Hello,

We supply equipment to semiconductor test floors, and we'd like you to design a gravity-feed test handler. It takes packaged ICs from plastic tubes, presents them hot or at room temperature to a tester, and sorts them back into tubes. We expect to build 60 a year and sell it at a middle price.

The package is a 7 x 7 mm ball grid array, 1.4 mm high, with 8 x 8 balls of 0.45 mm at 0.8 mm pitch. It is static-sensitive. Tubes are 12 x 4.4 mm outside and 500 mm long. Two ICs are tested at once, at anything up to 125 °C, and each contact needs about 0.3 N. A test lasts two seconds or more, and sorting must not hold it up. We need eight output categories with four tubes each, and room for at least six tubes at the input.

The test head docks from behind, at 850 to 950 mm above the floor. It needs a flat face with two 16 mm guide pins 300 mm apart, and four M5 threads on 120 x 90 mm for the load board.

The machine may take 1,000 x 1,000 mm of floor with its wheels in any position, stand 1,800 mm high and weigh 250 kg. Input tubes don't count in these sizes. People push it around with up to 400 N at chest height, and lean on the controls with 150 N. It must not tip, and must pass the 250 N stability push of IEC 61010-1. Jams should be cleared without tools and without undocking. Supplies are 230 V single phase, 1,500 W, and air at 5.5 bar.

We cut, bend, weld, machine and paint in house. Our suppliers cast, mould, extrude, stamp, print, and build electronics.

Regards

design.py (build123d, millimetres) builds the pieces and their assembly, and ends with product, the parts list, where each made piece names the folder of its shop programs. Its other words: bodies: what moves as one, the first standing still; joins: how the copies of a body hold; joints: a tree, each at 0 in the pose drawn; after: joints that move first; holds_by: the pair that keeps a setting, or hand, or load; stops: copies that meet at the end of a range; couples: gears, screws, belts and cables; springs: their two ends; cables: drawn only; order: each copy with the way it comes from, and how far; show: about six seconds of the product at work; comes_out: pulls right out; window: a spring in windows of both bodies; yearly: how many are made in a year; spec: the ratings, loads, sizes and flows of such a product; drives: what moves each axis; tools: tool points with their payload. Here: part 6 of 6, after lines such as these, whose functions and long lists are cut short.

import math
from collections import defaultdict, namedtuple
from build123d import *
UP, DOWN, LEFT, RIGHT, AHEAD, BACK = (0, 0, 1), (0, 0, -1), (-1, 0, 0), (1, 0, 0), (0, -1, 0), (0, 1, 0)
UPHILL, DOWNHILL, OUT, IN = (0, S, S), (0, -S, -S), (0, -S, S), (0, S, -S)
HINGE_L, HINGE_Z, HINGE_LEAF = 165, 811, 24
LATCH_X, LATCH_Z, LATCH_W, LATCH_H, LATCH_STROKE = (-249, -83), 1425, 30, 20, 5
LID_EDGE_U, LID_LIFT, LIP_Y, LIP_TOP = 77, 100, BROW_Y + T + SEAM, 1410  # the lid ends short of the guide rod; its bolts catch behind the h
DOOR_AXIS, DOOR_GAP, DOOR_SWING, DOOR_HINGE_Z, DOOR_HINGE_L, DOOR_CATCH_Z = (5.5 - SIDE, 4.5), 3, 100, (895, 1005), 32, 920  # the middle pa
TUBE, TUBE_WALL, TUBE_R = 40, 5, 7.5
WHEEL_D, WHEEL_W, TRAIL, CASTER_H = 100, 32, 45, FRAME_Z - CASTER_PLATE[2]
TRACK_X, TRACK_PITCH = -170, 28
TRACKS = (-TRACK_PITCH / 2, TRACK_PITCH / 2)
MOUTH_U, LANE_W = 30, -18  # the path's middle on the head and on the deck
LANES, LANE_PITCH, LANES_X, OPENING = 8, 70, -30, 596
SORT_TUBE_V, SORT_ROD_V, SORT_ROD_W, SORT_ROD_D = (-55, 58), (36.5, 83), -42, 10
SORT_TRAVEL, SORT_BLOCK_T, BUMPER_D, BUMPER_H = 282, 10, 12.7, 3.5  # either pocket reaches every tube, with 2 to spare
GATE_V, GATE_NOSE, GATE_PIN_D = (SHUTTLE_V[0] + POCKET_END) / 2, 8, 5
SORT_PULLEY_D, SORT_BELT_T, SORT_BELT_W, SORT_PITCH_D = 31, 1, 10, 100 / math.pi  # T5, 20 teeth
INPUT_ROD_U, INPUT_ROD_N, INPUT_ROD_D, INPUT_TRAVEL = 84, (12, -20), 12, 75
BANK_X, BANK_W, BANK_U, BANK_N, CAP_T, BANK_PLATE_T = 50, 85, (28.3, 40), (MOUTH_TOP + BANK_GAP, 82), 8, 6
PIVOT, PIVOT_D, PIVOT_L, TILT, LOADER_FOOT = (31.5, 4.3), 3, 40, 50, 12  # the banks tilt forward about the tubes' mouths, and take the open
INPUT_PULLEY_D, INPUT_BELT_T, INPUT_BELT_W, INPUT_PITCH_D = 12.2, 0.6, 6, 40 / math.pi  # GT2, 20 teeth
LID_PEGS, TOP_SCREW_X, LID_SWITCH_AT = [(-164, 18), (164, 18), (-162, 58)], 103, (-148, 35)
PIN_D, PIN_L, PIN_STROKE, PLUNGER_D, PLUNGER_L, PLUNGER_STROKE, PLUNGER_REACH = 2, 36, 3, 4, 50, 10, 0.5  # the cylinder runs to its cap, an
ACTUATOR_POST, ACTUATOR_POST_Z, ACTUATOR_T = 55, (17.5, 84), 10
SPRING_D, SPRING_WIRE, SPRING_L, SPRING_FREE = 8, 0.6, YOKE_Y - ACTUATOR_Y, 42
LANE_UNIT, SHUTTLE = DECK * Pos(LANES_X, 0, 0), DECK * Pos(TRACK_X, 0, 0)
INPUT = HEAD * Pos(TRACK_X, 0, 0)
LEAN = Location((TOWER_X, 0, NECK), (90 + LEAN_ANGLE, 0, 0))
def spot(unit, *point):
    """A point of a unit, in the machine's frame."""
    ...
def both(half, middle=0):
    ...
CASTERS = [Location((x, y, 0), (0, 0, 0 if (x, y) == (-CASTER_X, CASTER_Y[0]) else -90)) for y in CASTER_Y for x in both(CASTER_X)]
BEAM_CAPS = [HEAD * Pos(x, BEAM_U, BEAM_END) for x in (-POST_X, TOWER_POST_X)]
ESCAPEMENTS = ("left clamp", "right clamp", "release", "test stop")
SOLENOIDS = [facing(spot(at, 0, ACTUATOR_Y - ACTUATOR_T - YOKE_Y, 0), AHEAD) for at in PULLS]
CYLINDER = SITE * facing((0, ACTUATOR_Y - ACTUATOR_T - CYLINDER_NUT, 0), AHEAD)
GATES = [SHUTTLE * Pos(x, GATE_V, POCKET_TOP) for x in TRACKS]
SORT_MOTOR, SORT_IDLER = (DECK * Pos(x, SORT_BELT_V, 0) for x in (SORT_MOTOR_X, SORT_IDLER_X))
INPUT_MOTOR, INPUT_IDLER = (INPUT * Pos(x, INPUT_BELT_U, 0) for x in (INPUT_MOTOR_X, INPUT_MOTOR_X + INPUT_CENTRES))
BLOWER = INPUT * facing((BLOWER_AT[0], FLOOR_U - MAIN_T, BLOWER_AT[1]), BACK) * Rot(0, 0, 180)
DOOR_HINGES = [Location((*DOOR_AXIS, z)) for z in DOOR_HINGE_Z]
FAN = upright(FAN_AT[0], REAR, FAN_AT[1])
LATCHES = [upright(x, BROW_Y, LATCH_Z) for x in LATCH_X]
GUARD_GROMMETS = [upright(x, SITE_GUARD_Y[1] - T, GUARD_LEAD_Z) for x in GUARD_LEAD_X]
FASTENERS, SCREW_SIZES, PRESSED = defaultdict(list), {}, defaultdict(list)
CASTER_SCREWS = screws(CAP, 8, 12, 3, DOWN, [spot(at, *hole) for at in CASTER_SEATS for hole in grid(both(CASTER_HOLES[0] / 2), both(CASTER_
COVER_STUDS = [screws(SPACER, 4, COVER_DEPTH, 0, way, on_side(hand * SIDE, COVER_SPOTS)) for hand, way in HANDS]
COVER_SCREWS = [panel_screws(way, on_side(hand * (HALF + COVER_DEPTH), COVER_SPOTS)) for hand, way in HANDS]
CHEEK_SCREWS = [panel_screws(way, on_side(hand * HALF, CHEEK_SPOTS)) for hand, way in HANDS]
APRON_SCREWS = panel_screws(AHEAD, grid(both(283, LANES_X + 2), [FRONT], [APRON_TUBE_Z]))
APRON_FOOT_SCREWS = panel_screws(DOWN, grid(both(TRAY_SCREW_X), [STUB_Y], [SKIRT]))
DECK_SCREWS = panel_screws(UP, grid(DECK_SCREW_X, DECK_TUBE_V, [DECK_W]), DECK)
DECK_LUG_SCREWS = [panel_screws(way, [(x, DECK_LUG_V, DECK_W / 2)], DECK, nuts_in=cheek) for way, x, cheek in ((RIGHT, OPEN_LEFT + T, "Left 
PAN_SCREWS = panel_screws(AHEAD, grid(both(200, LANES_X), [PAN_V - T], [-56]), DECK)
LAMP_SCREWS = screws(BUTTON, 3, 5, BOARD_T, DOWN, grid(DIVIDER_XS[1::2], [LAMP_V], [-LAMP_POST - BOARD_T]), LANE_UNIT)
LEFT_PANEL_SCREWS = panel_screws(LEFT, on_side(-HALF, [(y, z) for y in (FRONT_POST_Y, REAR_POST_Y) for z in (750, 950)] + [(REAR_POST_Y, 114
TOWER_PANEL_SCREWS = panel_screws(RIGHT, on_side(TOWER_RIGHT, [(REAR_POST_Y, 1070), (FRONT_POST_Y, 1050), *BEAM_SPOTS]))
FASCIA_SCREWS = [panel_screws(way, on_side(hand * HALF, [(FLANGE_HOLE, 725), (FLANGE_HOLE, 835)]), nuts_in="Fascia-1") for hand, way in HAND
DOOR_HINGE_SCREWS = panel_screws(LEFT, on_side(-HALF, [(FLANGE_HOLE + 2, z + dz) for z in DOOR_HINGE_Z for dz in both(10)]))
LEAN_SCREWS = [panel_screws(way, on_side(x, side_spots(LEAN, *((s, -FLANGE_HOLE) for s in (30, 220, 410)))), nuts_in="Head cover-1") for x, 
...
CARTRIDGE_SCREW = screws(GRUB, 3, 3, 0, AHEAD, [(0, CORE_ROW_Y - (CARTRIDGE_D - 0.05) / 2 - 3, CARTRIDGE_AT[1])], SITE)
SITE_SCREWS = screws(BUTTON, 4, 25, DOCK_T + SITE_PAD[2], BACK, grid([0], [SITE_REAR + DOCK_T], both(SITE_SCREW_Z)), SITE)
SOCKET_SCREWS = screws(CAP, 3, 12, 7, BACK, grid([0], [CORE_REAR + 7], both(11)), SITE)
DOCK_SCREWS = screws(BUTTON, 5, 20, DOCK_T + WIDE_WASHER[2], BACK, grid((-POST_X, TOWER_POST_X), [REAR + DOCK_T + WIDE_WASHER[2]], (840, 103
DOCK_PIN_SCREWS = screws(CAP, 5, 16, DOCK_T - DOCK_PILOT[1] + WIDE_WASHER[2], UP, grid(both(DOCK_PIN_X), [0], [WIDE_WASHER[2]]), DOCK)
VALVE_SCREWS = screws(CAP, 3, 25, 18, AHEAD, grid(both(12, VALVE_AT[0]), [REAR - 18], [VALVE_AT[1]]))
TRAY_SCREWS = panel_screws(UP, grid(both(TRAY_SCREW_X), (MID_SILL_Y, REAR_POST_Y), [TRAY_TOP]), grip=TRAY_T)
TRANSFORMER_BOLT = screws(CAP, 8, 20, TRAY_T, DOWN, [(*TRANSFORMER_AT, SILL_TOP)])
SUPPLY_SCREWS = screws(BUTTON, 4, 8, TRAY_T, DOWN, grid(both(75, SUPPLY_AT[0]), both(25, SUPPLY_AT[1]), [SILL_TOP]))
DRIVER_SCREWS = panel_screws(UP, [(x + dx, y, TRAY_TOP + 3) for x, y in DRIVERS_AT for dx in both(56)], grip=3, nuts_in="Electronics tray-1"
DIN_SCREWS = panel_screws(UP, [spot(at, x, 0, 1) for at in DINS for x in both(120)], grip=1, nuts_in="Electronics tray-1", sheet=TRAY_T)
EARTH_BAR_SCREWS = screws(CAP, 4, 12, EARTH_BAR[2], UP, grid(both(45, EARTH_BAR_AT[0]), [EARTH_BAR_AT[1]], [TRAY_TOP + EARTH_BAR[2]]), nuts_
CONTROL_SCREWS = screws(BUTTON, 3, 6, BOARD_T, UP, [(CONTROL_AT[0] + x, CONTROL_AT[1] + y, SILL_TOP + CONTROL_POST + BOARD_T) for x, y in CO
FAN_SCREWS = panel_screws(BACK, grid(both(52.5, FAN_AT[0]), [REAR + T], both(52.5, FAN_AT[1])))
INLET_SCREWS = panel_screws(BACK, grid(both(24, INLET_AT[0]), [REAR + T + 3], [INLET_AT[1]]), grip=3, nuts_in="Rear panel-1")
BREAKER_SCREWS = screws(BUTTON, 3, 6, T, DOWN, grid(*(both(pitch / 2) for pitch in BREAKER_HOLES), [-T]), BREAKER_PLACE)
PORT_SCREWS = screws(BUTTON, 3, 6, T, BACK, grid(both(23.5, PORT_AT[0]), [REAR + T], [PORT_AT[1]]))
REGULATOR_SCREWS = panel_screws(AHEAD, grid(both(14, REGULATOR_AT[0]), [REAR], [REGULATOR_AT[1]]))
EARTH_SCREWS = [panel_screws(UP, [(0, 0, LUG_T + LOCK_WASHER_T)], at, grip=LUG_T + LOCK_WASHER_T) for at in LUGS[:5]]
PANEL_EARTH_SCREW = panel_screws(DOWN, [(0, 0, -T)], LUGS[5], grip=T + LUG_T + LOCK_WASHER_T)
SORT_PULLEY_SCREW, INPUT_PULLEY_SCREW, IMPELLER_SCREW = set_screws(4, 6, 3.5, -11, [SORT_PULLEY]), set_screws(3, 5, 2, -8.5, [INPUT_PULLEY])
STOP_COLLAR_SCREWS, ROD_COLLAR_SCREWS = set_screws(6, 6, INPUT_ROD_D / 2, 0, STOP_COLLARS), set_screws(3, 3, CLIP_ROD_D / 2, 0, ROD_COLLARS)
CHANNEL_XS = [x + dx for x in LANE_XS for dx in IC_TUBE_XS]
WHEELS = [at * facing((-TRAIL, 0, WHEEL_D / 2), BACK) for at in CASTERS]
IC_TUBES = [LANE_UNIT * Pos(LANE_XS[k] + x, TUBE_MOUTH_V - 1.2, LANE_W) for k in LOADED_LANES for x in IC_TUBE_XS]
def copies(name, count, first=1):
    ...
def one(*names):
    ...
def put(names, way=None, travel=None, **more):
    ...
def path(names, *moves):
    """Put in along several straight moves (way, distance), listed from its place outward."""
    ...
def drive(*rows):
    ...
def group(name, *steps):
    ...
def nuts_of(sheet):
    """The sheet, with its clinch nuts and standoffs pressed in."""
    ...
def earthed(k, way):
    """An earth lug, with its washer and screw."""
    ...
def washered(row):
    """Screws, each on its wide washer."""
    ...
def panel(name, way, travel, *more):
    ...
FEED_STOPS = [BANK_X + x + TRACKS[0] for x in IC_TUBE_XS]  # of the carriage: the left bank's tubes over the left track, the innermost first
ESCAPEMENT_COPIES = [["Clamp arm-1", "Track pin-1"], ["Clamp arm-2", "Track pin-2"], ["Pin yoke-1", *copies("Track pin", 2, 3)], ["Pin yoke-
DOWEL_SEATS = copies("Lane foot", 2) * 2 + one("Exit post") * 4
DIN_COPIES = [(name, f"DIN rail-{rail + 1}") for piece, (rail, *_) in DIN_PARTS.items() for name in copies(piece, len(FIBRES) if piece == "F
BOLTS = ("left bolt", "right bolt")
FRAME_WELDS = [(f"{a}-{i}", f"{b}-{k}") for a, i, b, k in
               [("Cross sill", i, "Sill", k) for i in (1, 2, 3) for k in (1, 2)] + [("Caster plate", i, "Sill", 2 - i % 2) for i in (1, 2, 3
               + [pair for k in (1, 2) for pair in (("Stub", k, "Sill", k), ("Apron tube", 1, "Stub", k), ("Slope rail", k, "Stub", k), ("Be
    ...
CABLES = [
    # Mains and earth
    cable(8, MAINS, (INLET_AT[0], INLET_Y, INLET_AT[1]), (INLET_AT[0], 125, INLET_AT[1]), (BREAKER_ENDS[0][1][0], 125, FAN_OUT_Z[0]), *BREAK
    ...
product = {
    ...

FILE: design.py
    "joins": [
        *[[a, b, "weld"] for a, b in FRAME_WELDS],  # MIG fillets, in a jig
        ["Upper hood-1", "Head cover-1", "weld"], *[[name, "Middle panel-1", "weld"] for name in copies("Door hinge leaf", 2)],  # TIG, stitched
        *[[name, sheet, "press"] for sheet, rows in PRESSED.items() for names, _ in rows for name in names],
        *[[f"Dowel-{k + 1}", seat, "press"] for k, seat in enumerate(DOWEL_SEATS)],
        *[[f"Site dowel-{k}", "Docking plate-1", "press"] for k in (1, 2)], ["Bank pivot-1", "Input carriage-1", "press"],
        *[[f"Sill plug-{k}", f"Sill-{k}", "press"] for k in (1, 2)],
        # Retaining compound for 200 C. The set screws and the screws in solenoids' cores and belt clamps take threadlocker, which no join names
        *[[pin, holder, "glue"] for holder, *pins in ESCAPEMENT_COPIES for pin in pins],
        *[[name, "Site core-1", "glue"] for name in copies("Dowel", len(CHEEK_DOWELS), len(DOWEL_SEATS) + 1)],
        *[[f"{piece}-{k}", f"{seat}-1", "glue"] for k in (1, 2)
          for piece, seat in (("Input bushing", "Input carriage"), ("Sort bushing", "Shuttle"), ("Plunger pin", "Plunger yoke"), ("Idler outer ring", "Sort idler"))],
        ["Chamber grommet-1", "Main plate-1", "snap"],
        *[[name, "Clip rod-1", "press"] for name in copies("Rod ring", LANES)],
        *[[name, "Chamber hood-1", "glue"] for name in one("Roof pad") + copies("Side pad", 2) + copies("End pad", 2)],
        *[[name, "Main plate-1", "glue"] for name in one("Floor pad") + copies("Rail pad", 2)], ["Dock gasket-1", "Docking plate-1", "glue"], ["Lane window-1", "Apron-1", "glue"],
        *[[name, "Sorter window-1", "glue"] for name in copies("Strike", 2) + one("Window pull")],
        *[[name, "Lane window-1", "glue"] for name in copies("Board spacer", 4)],
        *[[f"Bumper-{k}", f"Rod block-{k}", "glue"] for k in (1, 2)],
        *[[name, "Input lid-1", "snap"] for name in copies("Lid latch", 2)], ["Pocket pull-1", "Rear cover-1", "snap"],
        *[[name, rail, "snap"] for name, rail in DIN_COPIES],
        *[[f"Grommet-{k + 1}", sheet, "snap"] for k, sheet in enumerate(one("Tower panel", "Console case", "Rear panel") + one("Site guard") * len(GUARD_GROMMETS))],
    ],
    "joints": [
        {"name": "input", "type": "slide", "on": "frame", "moves": "carriage", "at": spot(INPUT, 0, INPUT_ROD_U, INPUT_ROD_N[1]), "axis": RIGHT, "range": both(INPUT_TRAVEL)},
        {"name": "tilt", "type": "hinge", "on": "carriage", "moves": "banks", "at": spot(INPUT, 0, *PIVOT), "axis": RIGHT, "range": [0, TILT], "holds_by": one("Bank magnet", "Magnet disc")},
        *[{"name": name, "type": "slide", "on": "frame", "moves": name, "at": spot(at, 0, 0, 0), "axis": AHEAD, "range": [0, PIN_STROKE]} for name, at in zip(ESCAPEMENTS, SOLENOIDS)],
        {"name": "plunger", "type": "slide", "on": "frame", "moves": "plunger", "at": spot(CYLINDER, 0, 0, 0), "axis": BACK, "range": [0, PLUNGER_STROKE]},
        {"name": "sort", "type": "slide", "on": "frame", "moves": "shuttle", "at": spot(SHUTTLE, 0, SORT_ROD_V[1], SORT_ROD_W), "axis": RIGHT, "range": both(SORT_TRAVEL, LANES_X - TRACK_X)},
        *[{"name": name, "type": "slide", "on": "shuttle", "moves": name, "at": spot(at, 0, 0, 0), "axis": OUT, "range": [0, PIN_STROKE]} for name, at in zip(("left gate", "right gate"), GATES)],
        *[{"name": name, "type": "hinge", "on": "frame", "moves": name, "at": spot(at, 0, 0, z), "axis": OUT}
          for name, at, z in (("input rotor", INPUT_MOTOR, INPUT_ROD_N[1]), ("input idler", INPUT_IDLER, INPUT_ROD_N[1]), ("sort rotor", SORT_MOTOR, SORT_ROD_W), ("sort idler", SORT_IDLER, SORT_ROD_W))],
        {"name": "blower", "type": "hinge", "on": "frame", "moves": "impeller", "at": spot(BLOWER, 0, 0, 0), "axis": UPHILL},
        {"name": "fan", "type": "hinge", "on": "frame", "moves": "fan rotor", "at": spot(FAN, 0, 0, 10), "axis": AHEAD},
        {"name": "window", "type": "hinge", "on": "frame", "moves": "window", "at": (LANES_X, 0, HINGE_Z), "axis": LEFT, "range": [0, 100], "holds_by": "hand"},  # shut, two magnets hold it
        {"name": "door", "type": "hinge", "on": "frame", "moves": "door", "at": spot(DOOR_HINGES[0], 0, 0, 0), "axis": DOWN, "range": [0, DOOR_SWING], "holds_by": "hand"},  # shut, a magnet holds it
        {"name": "lid", "type": "slide", "on": "frame", "moves": "lid", "at": spot(INPUT, *LID_PEGS[0], 0), "axis": OUT, "range": [0, LID_LIFT], "comes_out": True, "holds_by": "hand", "after": dict.fromkeys(BOLTS, LATCH_STROKE)},
        *[{"name": name, "type": "slide", "on": "lid", "moves": name, "at": spot(at, 0, 0, -5), "axis": UP, "range": [0, LATCH_STROKE], "holds_by": "hand"} for name, at in zip(BOLTS, LATCHES)],
        *[{"name": f"swivel {k + 1}", "type": "hinge", "on": "frame", "moves": f"fork {k + 1}", "at": spot(at, 0, 0, CASTER_H - 12), "axis": UP} for k, at in enumerate(CASTERS)],
        *[{"name": f"wheel {k + 1}", "type": "hinge", "on": f"fork {k + 1}", "moves": f"wheel {k + 1}", "at": spot(at, 0, 0, 0), "axis": tuple(at.z_axis.direction)} for k, at in enumerate(WHEELS)],
    ],

    "stops": [
        *[{"joint": "input", "at": end, "between": ["Input bushing-2", f"Stop collar-{k + 1}"]} for k, end in enumerate(both(INPUT_TRAVEL))],
        *[{"joint": "sort", "at": end, "between": ["Shuttle-1", f"Bumper-{k + 1}"]} for k, end in enumerate(both(SORT_TRAVEL, LANES_X - TRACK_X))],
        *[{"joint": name, "at": end, "between": [f"Solenoid core-{k + 1}", f"Solenoid-{k + 1}"]} for k, name in enumerate(ESCAPEMENTS) for end in (0, PIN_STROKE)],
        *[{"joint": name, "at": end, "between": [f"Gate pin-{k + 1}", f"Gate solenoid-{k + 1}"]} for k, name in enumerate(("left gate", "right gate")) for end in (0, PIN_STROKE)],
        *[{"joint": "plunger", "at": end, "between": one("Piston", "Cylinder")} for end in (0, PLUNGER_STROKE)],
        {"joint": "tilt", "at": 0, "between": one("Magnet disc", "Bank magnet")},
        {"joint": "tilt", "at": TILT, "between": one("Bank key", "Input carriage")},
        {"joint": "lid", "at": 0, "between": one("Input lid", "Lid post")},
        *[{"joint": name, "at": end, "between": [f"Latch bolt-{k + 1}", f"Lid latch-{k + 1}"]} for k, name in enumerate(BOLTS) for end in (0, LATCH_STROKE)],
        {"joint": "window", "at": 0, "between": ["Strike-2", "Door switch-1"]},
        {"joint": "door", "at": 0, "between": ["Middle panel-1", "Door switch-2"]},
        {"joint": "door", "at": DOOR_SWING, "between": one("Middle panel", "Left panel")},
    ],
    "couples": [
        {"follows": "input rotor", "drive": "input", "between": one("Input pulley", "Input belt clamp"), "belt": "Input belt-1", "ratio": 360 / (math.pi * INPUT_PITCH_D)},
        {"follows": "input idler", "drive": "input rotor", "between": one("Input idler", "Input pulley"), "belt": "Input belt-1"},
        {"follows": "sort rotor", "drive": "sort", "between": one("Sort pulley", "Sort belt clamp"), "belt": "Sort belt-1", "ratio": 360 / (math.pi * SORT_PITCH_D)},
        {"follows": "sort idler", "drive": "sort rotor", "between": one("Sort idler", "Sort pulley"), "belt": "Sort belt-1"},
    ],
    "springs": [{"copy": f"Return spring-{k + 1}", "from": ["frame", spot(at, 0, 0, -ACTUATOR_T)], "to": [name, spot(at, 0, 0, -ACTUATOR_T - SPRING_L)]}
                for k, (name, at) in enumerate(zip(ESCAPEMENTS, SOLENOIDS))],
    "drives": [
        {"joint": "input", "by": one("Input motor", "Input rotor"), "rated": 40, "peak": 60, "speed": 200},  # 0.4 N m on a pitch radius of 6.4
        *[{"joint": name, "by": [f"Solenoid-{k + 1}", f"Solenoid core-{k + 1}"], "rated": 5, "peak": 10, "speed": 150} for k, name in enumerate(ESCAPEMENTS)],
        {"joint": "plunger", "by": one("Cylinder", "Piston"), "rated": 100, "peak": 110, "speed": 100},  # 16 bore at 5.5 bar
        {"joint": "sort", "by": one("Sort motor", "Sort rotor"), "rated": 45, "peak": 75, "speed": 1000},  # 1.2 N m on a pitch radius of 15.9
        *[{"joint": name, "by": [f"Gate solenoid-{k + 1}", f"Gate pin-{k + 1}"], "rated": 2, "peak": 4, "speed": 150} for k, name in enumerate(("left gate", "right gate"))],
        {"joint": "blower", "by": one("Blower motor", "Blower rotor"), "rated": 0.05, "peak": 0.1, "speed": 15000},
        {"joint": "fan", "by": one("Fan", "Fan rotor"), "rated": 0.006, "peak": 0.012, "speed": 15000},
    ],
    "tools": [{"on": "Shuttle-1", "at": spot(SHUTTLE, 0, GATE_V, LANE_W), "payload_kg": 0.004}, {"on": "Bank plate-1", "at": spot(INPUT, 0, MOUTH_U, BANK_N[1]), "payload_kg": 0.3}],
    "cables": CABLES,
    "order": [
        *group("frame",
               put("Sill-1"), put(copies("Cross sill", 3), RIGHT, 50), put("Sill-2", RIGHT, 50), put(copies("Caster plate", 4), DOWN, 50),
               put(copies("Stub", 2) + one("Left rear post", "Right rear post"), UP, 50), put("Apron tube-1", UP, 100), put("Rear tube-1", BACK, 100),
               put("Slope rail-1", LEFT, 60), put("Slope rail-2", RIGHT, 60), put(copies("Sorter tube", 2), OUT, 700), put(copies("Deck tube", 2), OUT, 300),
               put(one("Left front post", "Right front post", "Tower rear post"), UP, 600), put("Lintel-1", AHEAD, 500), put("Tower front post-1", UP, 400),
               put(copies("Head beam", 2), UP, 300), put(copies("Beam cap", 2), OUT, 50)),
        *put("@frame"), *put(copies("Sill plug", 2), BACK, 30),
        *[step for k in (1, 2, 3, 4) for step in put([f"Caster {part}-{k}" for part in ("head", "fork", "wheel")], DOWN, 50)], *drive(CASTER_SCREWS),
        *earthed(1, RIGHT), *earthed(2, LEFT),
        *group("site guard", put("Site guard-1"), put(copies("Grommet", len(GUARD_GROMMETS), 4), AHEAD, 20)), *put("@site guard", AHEAD, 600), *drive(SITE_GUARD_SCREWS),
        *put("Cable clip-1", DOWN, 20), *drive(P_CLIP_SCREWS[0]),
        *group("rear switch", put("Switch bracket-1"), put("Cover switch-2", AHEAD, 50), put("Switch nut-2", AHEAD, 30), put("Switch nut-3", BACK, 45)), *put("@rear switch", RIGHT, 60), *drive(SWITCH_BRACKET_SCREWS),
        # Electrics
        *group("tray", nuts_of("Electronics tray-1"), put(one("Transformer", "Supply", "Earth bar", "Control board") + copies("DIN rail", 2) + copies("Stepper driver", 2), UP, 100),
               drive(TRANSFORMER_BOLT, SUPPLY_SCREWS, DRIVER_SCREWS, DIN_SCREWS, EARTH_BAR_SCREWS, CONTROL_SCREWS), put([name for name, _ in DIN_COPIES], UP, 100)),
        *path("@tray", (UP, 15), (BACK, 600)), *put(TRAY_SCREWS.names[::2], UP, 300), *path(TRAY_SCREWS.names[1::2], (UP, 30), (BACK, 100)),
        # Sorter
        *group("shuttle", put("Shuttle-1"), put(copies("Sort bushing", 2), RIGHT, 60), put(copies("Pocket sensor", 2), IN, 40), put(copies("Shuttle pocket", 2), OUT, 30), drive(POCKET_SCREWS),
               put("Cable clip-2", OUT, 20), drive(P_CLIP_SCREWS[1]), earthed(5, OUT), *[put([f"Gate solenoid-{k}", f"Gate pin-{k}"], OUT, 30) for k in (1, 2)]),
        *group("idler", put("Sort idler-1"), *[put([f"Idler outer ring-{k}", f"Idler inner ring-{k}"], OUT, 20) for k in (1, 2)]),
        *group("sorter", put("Sorter plate-1"), put(copies("Levelling screw", 4) + copies("Rod block", 2), OUT, 50),
               *[group(f"foot {k}", put(f"Lane foot-{k}"), put(f"Dowel-{k}", OUT, 20), put(f"Dowel-{k + 2}", IN, 20)) + put(f"@foot {k}", OUT, 50) for k in (1, 2)], drive(SORT_BLOCK_SCREWS, FOOT_SCREWS),
               put("Bumper-1", RIGHT, 20), put("Bumper-2", LEFT, 20), put("@shuttle", OUT, 80), put(copies("Sort rod", 2), RIGHT, 700), drive(SORT_ROD_SCREWS),
               put("Sort idler spacer-1", OUT, 40), put("@idler", OUT, 40), drive(IDLER_AXLE), put("Washer M5-1", IN, 20), put("Lock nut M5-1", IN, 20)),
        *path("@sorter", (DOWNHILL, 9), (AHEAD, 700)), *washered(SORT_PLATE_SCREWS), *put("Home sensor-3", IN, 200), *put("Sensor nut-3", IN, 200),
        *group("sort motor", put(one("Sort motor", "Sort rotor")), put("Sort pulley-1", OUT, 30), drive(*SORT_PULLEY_SCREW)), *put("@sort motor", IN, 200), *drive(SORT_MOTOR_SCREWS),
        *put("Sort belt-1", in_place="wound"),
        *put("Sort belt clamp-1", OUT, 40), *path(SORT_CLAMP_SCREWS.names, (UPHILL, 60), (UP, 700)),
        *group("exit", put("Exit rail-1"), put("Exit cover-1", OUT, 20), drive(EXIT_COVER_SCREWS)),
        *group("exit post", put("Exit post-1"), put(copies("Dowel", 2, 5), OUT, 20), put(copies("Dowel", 2, 7), IN, 20)),
        *path("@exit post", (OUT, 8), (UPHILL, 20), (UP, 600)), *path("@exit", (OUT, 6), (UPHILL, 300)), *drive(EXIT_SCREWS),
        # Test site
        *group("actuators", put("Actuator plate-1"), *[put([f"Solenoid-{k}", f"Solenoid core-{k}"], AHEAD, 70) for k in (1, 2, 3, 4)],
               group("cylinder", put(one("Cylinder", "Piston")), put("Cylinder nut-1", BACK, 45)), put("@cylinder", AHEAD, 60), put("Rod nut-1", BACK, 20),
               group("plunger", put("Plunger yoke-1"), put(copies("Plunger pin", 2), BACK, 20)), put("@plunger", BACK, 30), put(copies("Return spring", 4), BACK, 70),
               *[group(name, put(holder), put(pins, AHEAD, 40)) + put(f"@{name}", BACK, 70) for name, (holder, *pins) in zip(ESCAPEMENTS, ESCAPEMENT_COPIES)], drive(YOKE_SCREWS)),
        *group("dock", put("Docking plate-1"), put(copies("Site dowel", 2), AHEAD, 30), put(copies("Site pad", 2), AHEAD, 30), put(copies("Docking pin", 2), BACK, 30), washered(DOCK_PIN_SCREWS),
               put("Valve-1", AHEAD, 60), drive(VALVE_SCREWS)),
        *group("site", put("Site core-1"), put("Cartridge heater-1", LEFT, 50), drive(CARTRIDGE_SCREW), put(["Track probe-2", "Cut-out-2"], AHEAD, 70), earthed(4, AHEAD), put(copies("Actuator post", 2), AHEAD, 30),
               put(copies("Dowel", 2, 9), LEFT, 20), put(copies("Dowel", 2, 11), RIGHT, 20), put("@actuators", AHEAD, 80), drive(ACTUATOR_SCREWS),
               put("@dock", BACK, 30), drive(SITE_SCREWS), put("Test socket-1", BACK, 40), drive(SOCKET_SCREWS), put("Dock gasket-1", BACK, 30),
               put("Site cheek-1", LEFT, 30), put("Site cheek-2", RIGHT, 30), drive(*CORE_SCREWS), put("Site sensor-1", LEFT, 30), put("Site sensor-2", RIGHT, 30)),
        *put("@site", BACK, 300), *washered(DOCK_SCREWS),
        # Soak chamber
        *group("soak rail", put("Soak rail-1"), put("Track heater-1", DOWNHILL, 30), drive(TRACK_HEATER_SCREWS), put("Soak cover-1", UPHILL, 30), drive(SOAK_COVER_SCREWS),
               put(one("Track probe", "Cut-out") + copies("Feed sensor", 2), UPHILL, 30)),
        *group("main plate", put("Main plate-1"), put(copies("Levelling screw", 4, 5) + one("Chamber grommet", "Air probe"), DOWNHILL, 45), earthed(3, DOWNHILL), put(one("Floor pad") + copies("Rail pad", 2), UPHILL, 30),
               put(copies("Soak post", 2) + one("Air heater"), UPHILL, 60), drive(SOAK_FOOT_SCREWS, AIR_HEATER_SCREWS),
               put(one("Blower motor", "Blower rotor"), DOWNHILL, 60), drive(BLOWER_SCREWS), put("Impeller-1", UPHILL, 40), drive(*IMPELLER_SCREW), put("Air duct-1", UPHILL, 50), drive(DUCT_SCREWS)),
        *path("@main plate", (DOWNHILL, 100), (AHEAD, 500)), *washered(MAIN_SCREWS), *path("@soak rail", (UPHILL, 20), (UP, 600)), *drive(SOAK_RAIL_SCREW), *put("Shoulder screw-1", UPHILL, 30),
        *group("chamber hood", put("Chamber hood-1"), put("Roof pad-1", DOWNHILL, 100), put(copies("End pad", 2), DOWNHILL, 100), put(copies("Side pad", 2), DOWNHILL, 100)),
        *put("@chamber hood", UPHILL, 300), *drive(CHAMBER_SCREWS),
        # Input
        *group("carriage", put("Input carriage-1"), put(copies("Input bushing", 2) + one("Bank pivot"), RIGHT, 60), put("Bank magnet-1", DOWNHILL, 20), put("Tube bank-1", LEFT, 20), put("Tube bank-2", RIGHT, 20),
               group("bank plate", put("Bank plate-1"), put("Magnet disc-1", UPHILL, 20), drive(MAGNET_DISC_SCREW)), put("@bank plate", OUT, 80),
               *[put(copies(piece, 2), DOWNHILL, 30) for piece in ("Input clip", "Bank keeper")], drive(BANK_SCREWS), put(copies("Bank cap", 2), OUT, 30), drive(CAP_SCREWS),
               put("Bank key-1", DOWNHILL, 40), drive(KEY_SCREW, KEY_THUMB)),
        *group("mouth", put("Mouth plate-1"), path(copies("Mouth sensor", 2), (UPHILL, 12), (IN, 20)), drive(MOUTH_SENSOR_SCREWS), put(copies("Tilt sensor", 2), IN, 20), put(copies("Sensor nut", 2, 4), IN, 40)),
        *group("input", put("Input plate-1"), put(copies("End block", 2) + copies("Mouth post", 2) + copies("Lid post", 5), OUT, 50), drive(END_BLOCK_SCREWS, MOUTH_POST_SCREWS, LID_POST_SCREWS, LID_PEG_SCREWS),
               put(copies("Home sensor", 2) + one("Cover switch"), IN, 70), put(copies("Sensor nut", 2) + one("Switch nut"), IN, 40),
               put(one("Input motor", "Input rotor"), IN, 60), drive(INPUT_MOTOR_SCREWS), put("Input pulley-1", OUT, 40), drive(*INPUT_PULLEY_SCREW),
               put("Input idler spacer-1", OUT, 40), put(one("Input idler", "Input idler race"), OUT, 40), drive(INPUT_IDLER_AXLE), put("Washer M5-2", IN, 20), put("Lock nut M5-2", IN, 20),
               put("Recess guard-1", OUT, 40), put("@mouth", OUT, 40), drive(MOUTH_SCREWS), put("@carriage", OUT, 80),
               *[path(f"Stop collar-{k + 1}", (way, 20), (OUT, 60)) for k, way in enumerate((RIGHT, LEFT))], put("Input rod-2", RIGHT, 400), drive(INPUT_ROD_SCREWS[1], *STOP_COLLAR_SCREWS),
               put("Input belt-1", in_place="wound"), put("Input belt clamp-1", OUT, 60), drive(INPUT_CLAMP_SCREWS)),
        *put("@input", OUT, 200), *drive(INPUT_PLATE_SCREWS),
        # Lanes and deck
        *group("lane bar", put("Lane bar-1"), group("lane cover", nuts_of("Lane cover-1")), put("@lane cover", OUT, 30), drive(LANE_COVER_SCREWS), put(copies("Lane clip", LANES), OUT, 30), drive(CLIP_SCREWS),
               put("Count board-1", OUT, 30), drive(COUNT_SCREWS), put(copies("Lane divider", LANES + 1), OUT, 40), drive(DIVIDER_SCREWS), put(copies("Rod ring", LANES), OUT, 30), put("Clip rod-1", RIGHT, 620),
               put("Rod collar-1", LEFT, 30), put("Rod collar-2", RIGHT, 30), drive(*ROD_COLLAR_SCREWS), put(copies("Nylon washer", len(SEAT_SCREW_XS)), IN, 20), put("Seat board-1", IN, 20), drive(SEAT_SCREWS)),
        *put("@lane bar", OUT, 300), *drive(LANE_BAR_SCREWS),
        *put("Tube pan-1", OUT, 200), *drive(PAN_SCREWS),
        *panel("Left cheek", AHEAD, 500), *panel("Right cheek", AHEAD, 500), *drive(*CHEEK_SCREWS),
        *put("Deck-1", OUT, 200), *drive(DECK_SCREWS, *DECK_LUG_SCREWS),
        *path(copies("IC tube", len(IC_TUBES)), (DOWNHILL, 36), (OUT, 100)),
        *panel("Apron", AHEAD, 200, put("Lane window-1", IN, 20), put(copies("Board spacer", 4), IN, 20), put("Lamp board-1", IN, 20), drive(LAMP_SCREWS)), *drive(APRON_SCREWS, APRON_FOOT_SCREWS),
        # Covers
        *put("Left panel-1", LEFT, 50), *drive(LEFT_PANEL_SCREWS),
        *panel("Tower panel", RIGHT, 400, put("Grommet-1", RIGHT, 20), put("Door switch-2", LEFT, 20), drive(CATCH_SCREWS[2])), *drive(TOWER_PANEL_SCREWS),
        *put("Shoulder cover-1", RIGHT, 400), *drive(SHOULDER_SCREWS, SHOULDER_TOP_SCREWS), *put("Push handle-1", RIGHT, 50), *drive(HANDLE_SCREW),
        *group("window", put("Sorter window-1"), put(copies("Strike", 2), BACK, 20), put("Window pull-1", AHEAD, 20), *[put([f"Hinge base-{k}", f"Hinge leaf-{k}"], AHEAD, 40) for k in (1, 2)], drive(PANE_SCREWS)),
        *panel("Fascia", AHEAD, 500, put("@window", AHEAD, 60), drive(HINGE_SCREWS), put(one("Window catch", "Door switch"), BACK, 40), drive(*CATCH_SCREWS[:2]),
               put("Wrist jack-1", AHEAD, 30), put("Jack nut-1", BACK, 30)),
        *panel("Top cover", OUT, 200, put(one("Beacon base", "Beacon lens", "Beacon cap"), UP, 30), put("Ring nut M22-3", DOWN, 30)), *drive(*CROWN_SCREWS, TOP_SCREWS),
        *put("Input rod-1", RIGHT, 500), *drive(INPUT_ROD_SCREWS[0]),
        *panel("Input lid", OUT, 200, *[put([f"Lid latch-{k}", f"Latch bolt-{k}"], BACK, 30) for k in (1, 2)]),
        *group("Head cover", put("Head cover-1"), put("Upper hood-1", tuple(LEAN.z_axis.direction), 50), nuts_of("Head cover-1")[1:]), *path("@Head cover", (DOWN, 17), (AHEAD, 400)),
        *panel("Middle panel", AHEAD, 500, *[put([f"Door hinge base-{k}", f"Door hinge leaf-{k}"], BACK, 40) for k in (1, 2)], put(one("Lower hood", "Button plate"), AHEAD, 50), drive(HOOD_SCREWS),
               put(one("Stop button", "Start switch"), AHEAD, 60), put(copies("Ring nut M22", 2), BACK, 60)),
        *drive(*FASCIA_SCREWS, DOOR_HINGE_SCREWS, *LEAN_SCREWS),
        *panel("Rear cover", UP, 500, put("Pocket pull-1", UPHILL, 30)), *drive(NAPE_SCREWS),
        *panel("Rear panel", BACK, 200, put(one("Fan", "Fan rotor"), AHEAD, 50), put(one("Tester port", "Breaker"), AHEAD, 50), put(one("Mains inlet", "Regulator") + ["Wrist jack-2", "Grommet-3"], BACK, 80),
               put("Jack nut-2", AHEAD, 30), drive(FAN_SCREWS, PORT_SCREWS, BREAKER_SCREWS, INLET_SCREWS, REGULATOR_SCREWS, PANEL_EARTH_SCREW),
               *[put(name, AHEAD, 20) for name in ("Earth lug-6", "Toothed washer-6", "Nut M4-1")]), *drive(REAR_SCREWS),
        *drive(*COVER_STUDS), *put("Left side cover-1", LEFT, 50), *put("Right side cover-1", RIGHT, 50), *drive(*COVER_SCREWS),
        # Console
        *drive(BRACKET_STUDS), *put("Console bracket-1", RIGHT, 400), *drive(BRACKET_SCREWS, BRACKET_FOOT_SCREWS),
        *group("console", put("Console bezel-1"), put("Key mat-1", BACK, 80), put("Mode switch-1", AHEAD, 60), put("Ring nut M16-1", BACK, 80), put("Key board-1", BACK, 80), put("Monitor-1", BACK, 80),
               drive(KEY_BOARD_SCREWS, MONITOR_SCREWS)),
        *put("@console", AHEAD, 400), *group("console case", put("Console case-1"), put("Grommet-2", LEFT, 20)), *put("@console case", BACK, 300), *drive(CASE_SCREWS),
    ],
    "show": [
        {"move": {"tilt": TILT}, "seconds": 0.5},
        {"move": {"tilt": 0}, "seconds": 0.5},
        {"move": {"input": FEED_STOPS[0], "blower": 720, "fan": 720}, "seconds": 0.3},  # the first tube empties into the left track
        {"move": {"input": -FEED_STOPS[0]}, "seconds": 0.4},  # the second into the right one
        {"move": {"release": PIN_STROKE}, "seconds": 0.2},  # one IC in each track drops to the test stop, while the clamps hold the next
        {"move": {"release": 0}, "seconds": 0.1},
        {"move": {"left clamp": PIN_STROKE, "right clamp": PIN_STROKE, "plunger": PLUNGER_STROKE}, "seconds": 0.2},  # the queues move up during the test
        {"move": {"left clamp": 0, "right clamp": 0}, "seconds": 0.2},
        {"move": {"plunger": 0}, "seconds": 0.2},
        {"move": {"test stop": PIN_STROKE}, "seconds": 0.2},
        {"move": {"sort": LANES_X + CHANNEL_XS[-1] - TRACKS[0] - TRACK_X, "test stop": 0, "input": FEED_STOPS[1]}, "seconds": 0.9},  # a reject goes to the last tube of lane 8
        {"move": {"left gate": PIN_STROKE}, "seconds": 0.2},
        {"move": {"sort": LANES_X + CHANNEL_XS[0] - TRACKS[1] - TRACK_X, "left gate": 0}, "seconds": 1.1},  # a good part to the first tube of lane 1
        {"move": {"right gate": PIN_STROKE}, "seconds": 0.2},
        {"move": {"sort": 0, "right gate": 0, "input": -FEED_STOPS[1]}, "seconds": 0.7},
        {"move": {"input": FEED_STOPS[2]}, "seconds": 0.6},
        {"move": {"input": 0}, "seconds": 0.4},
    ],
    "spec": {"grams": 210000,
             "volts": 230, "watts": 1500, "hot": {"Track heater-1": 160, "Air heater-1": 185, "Cartridge heater-1": 150},
             "loads": [*({"on": "Push handle-1", "newtons": 400, "way": way} for way in (AHEAD, BACK)),
                       {"on": "Head beam-1", "newtons": 250, "way": BACK, "at": spot(BEAM_CAPS[0], 0, TUBE / 2, 0)},  # the push of IEC 61010-1
                       {"on": "Console bezel-1", "newtons": 150, "way": DOWN}]},
}
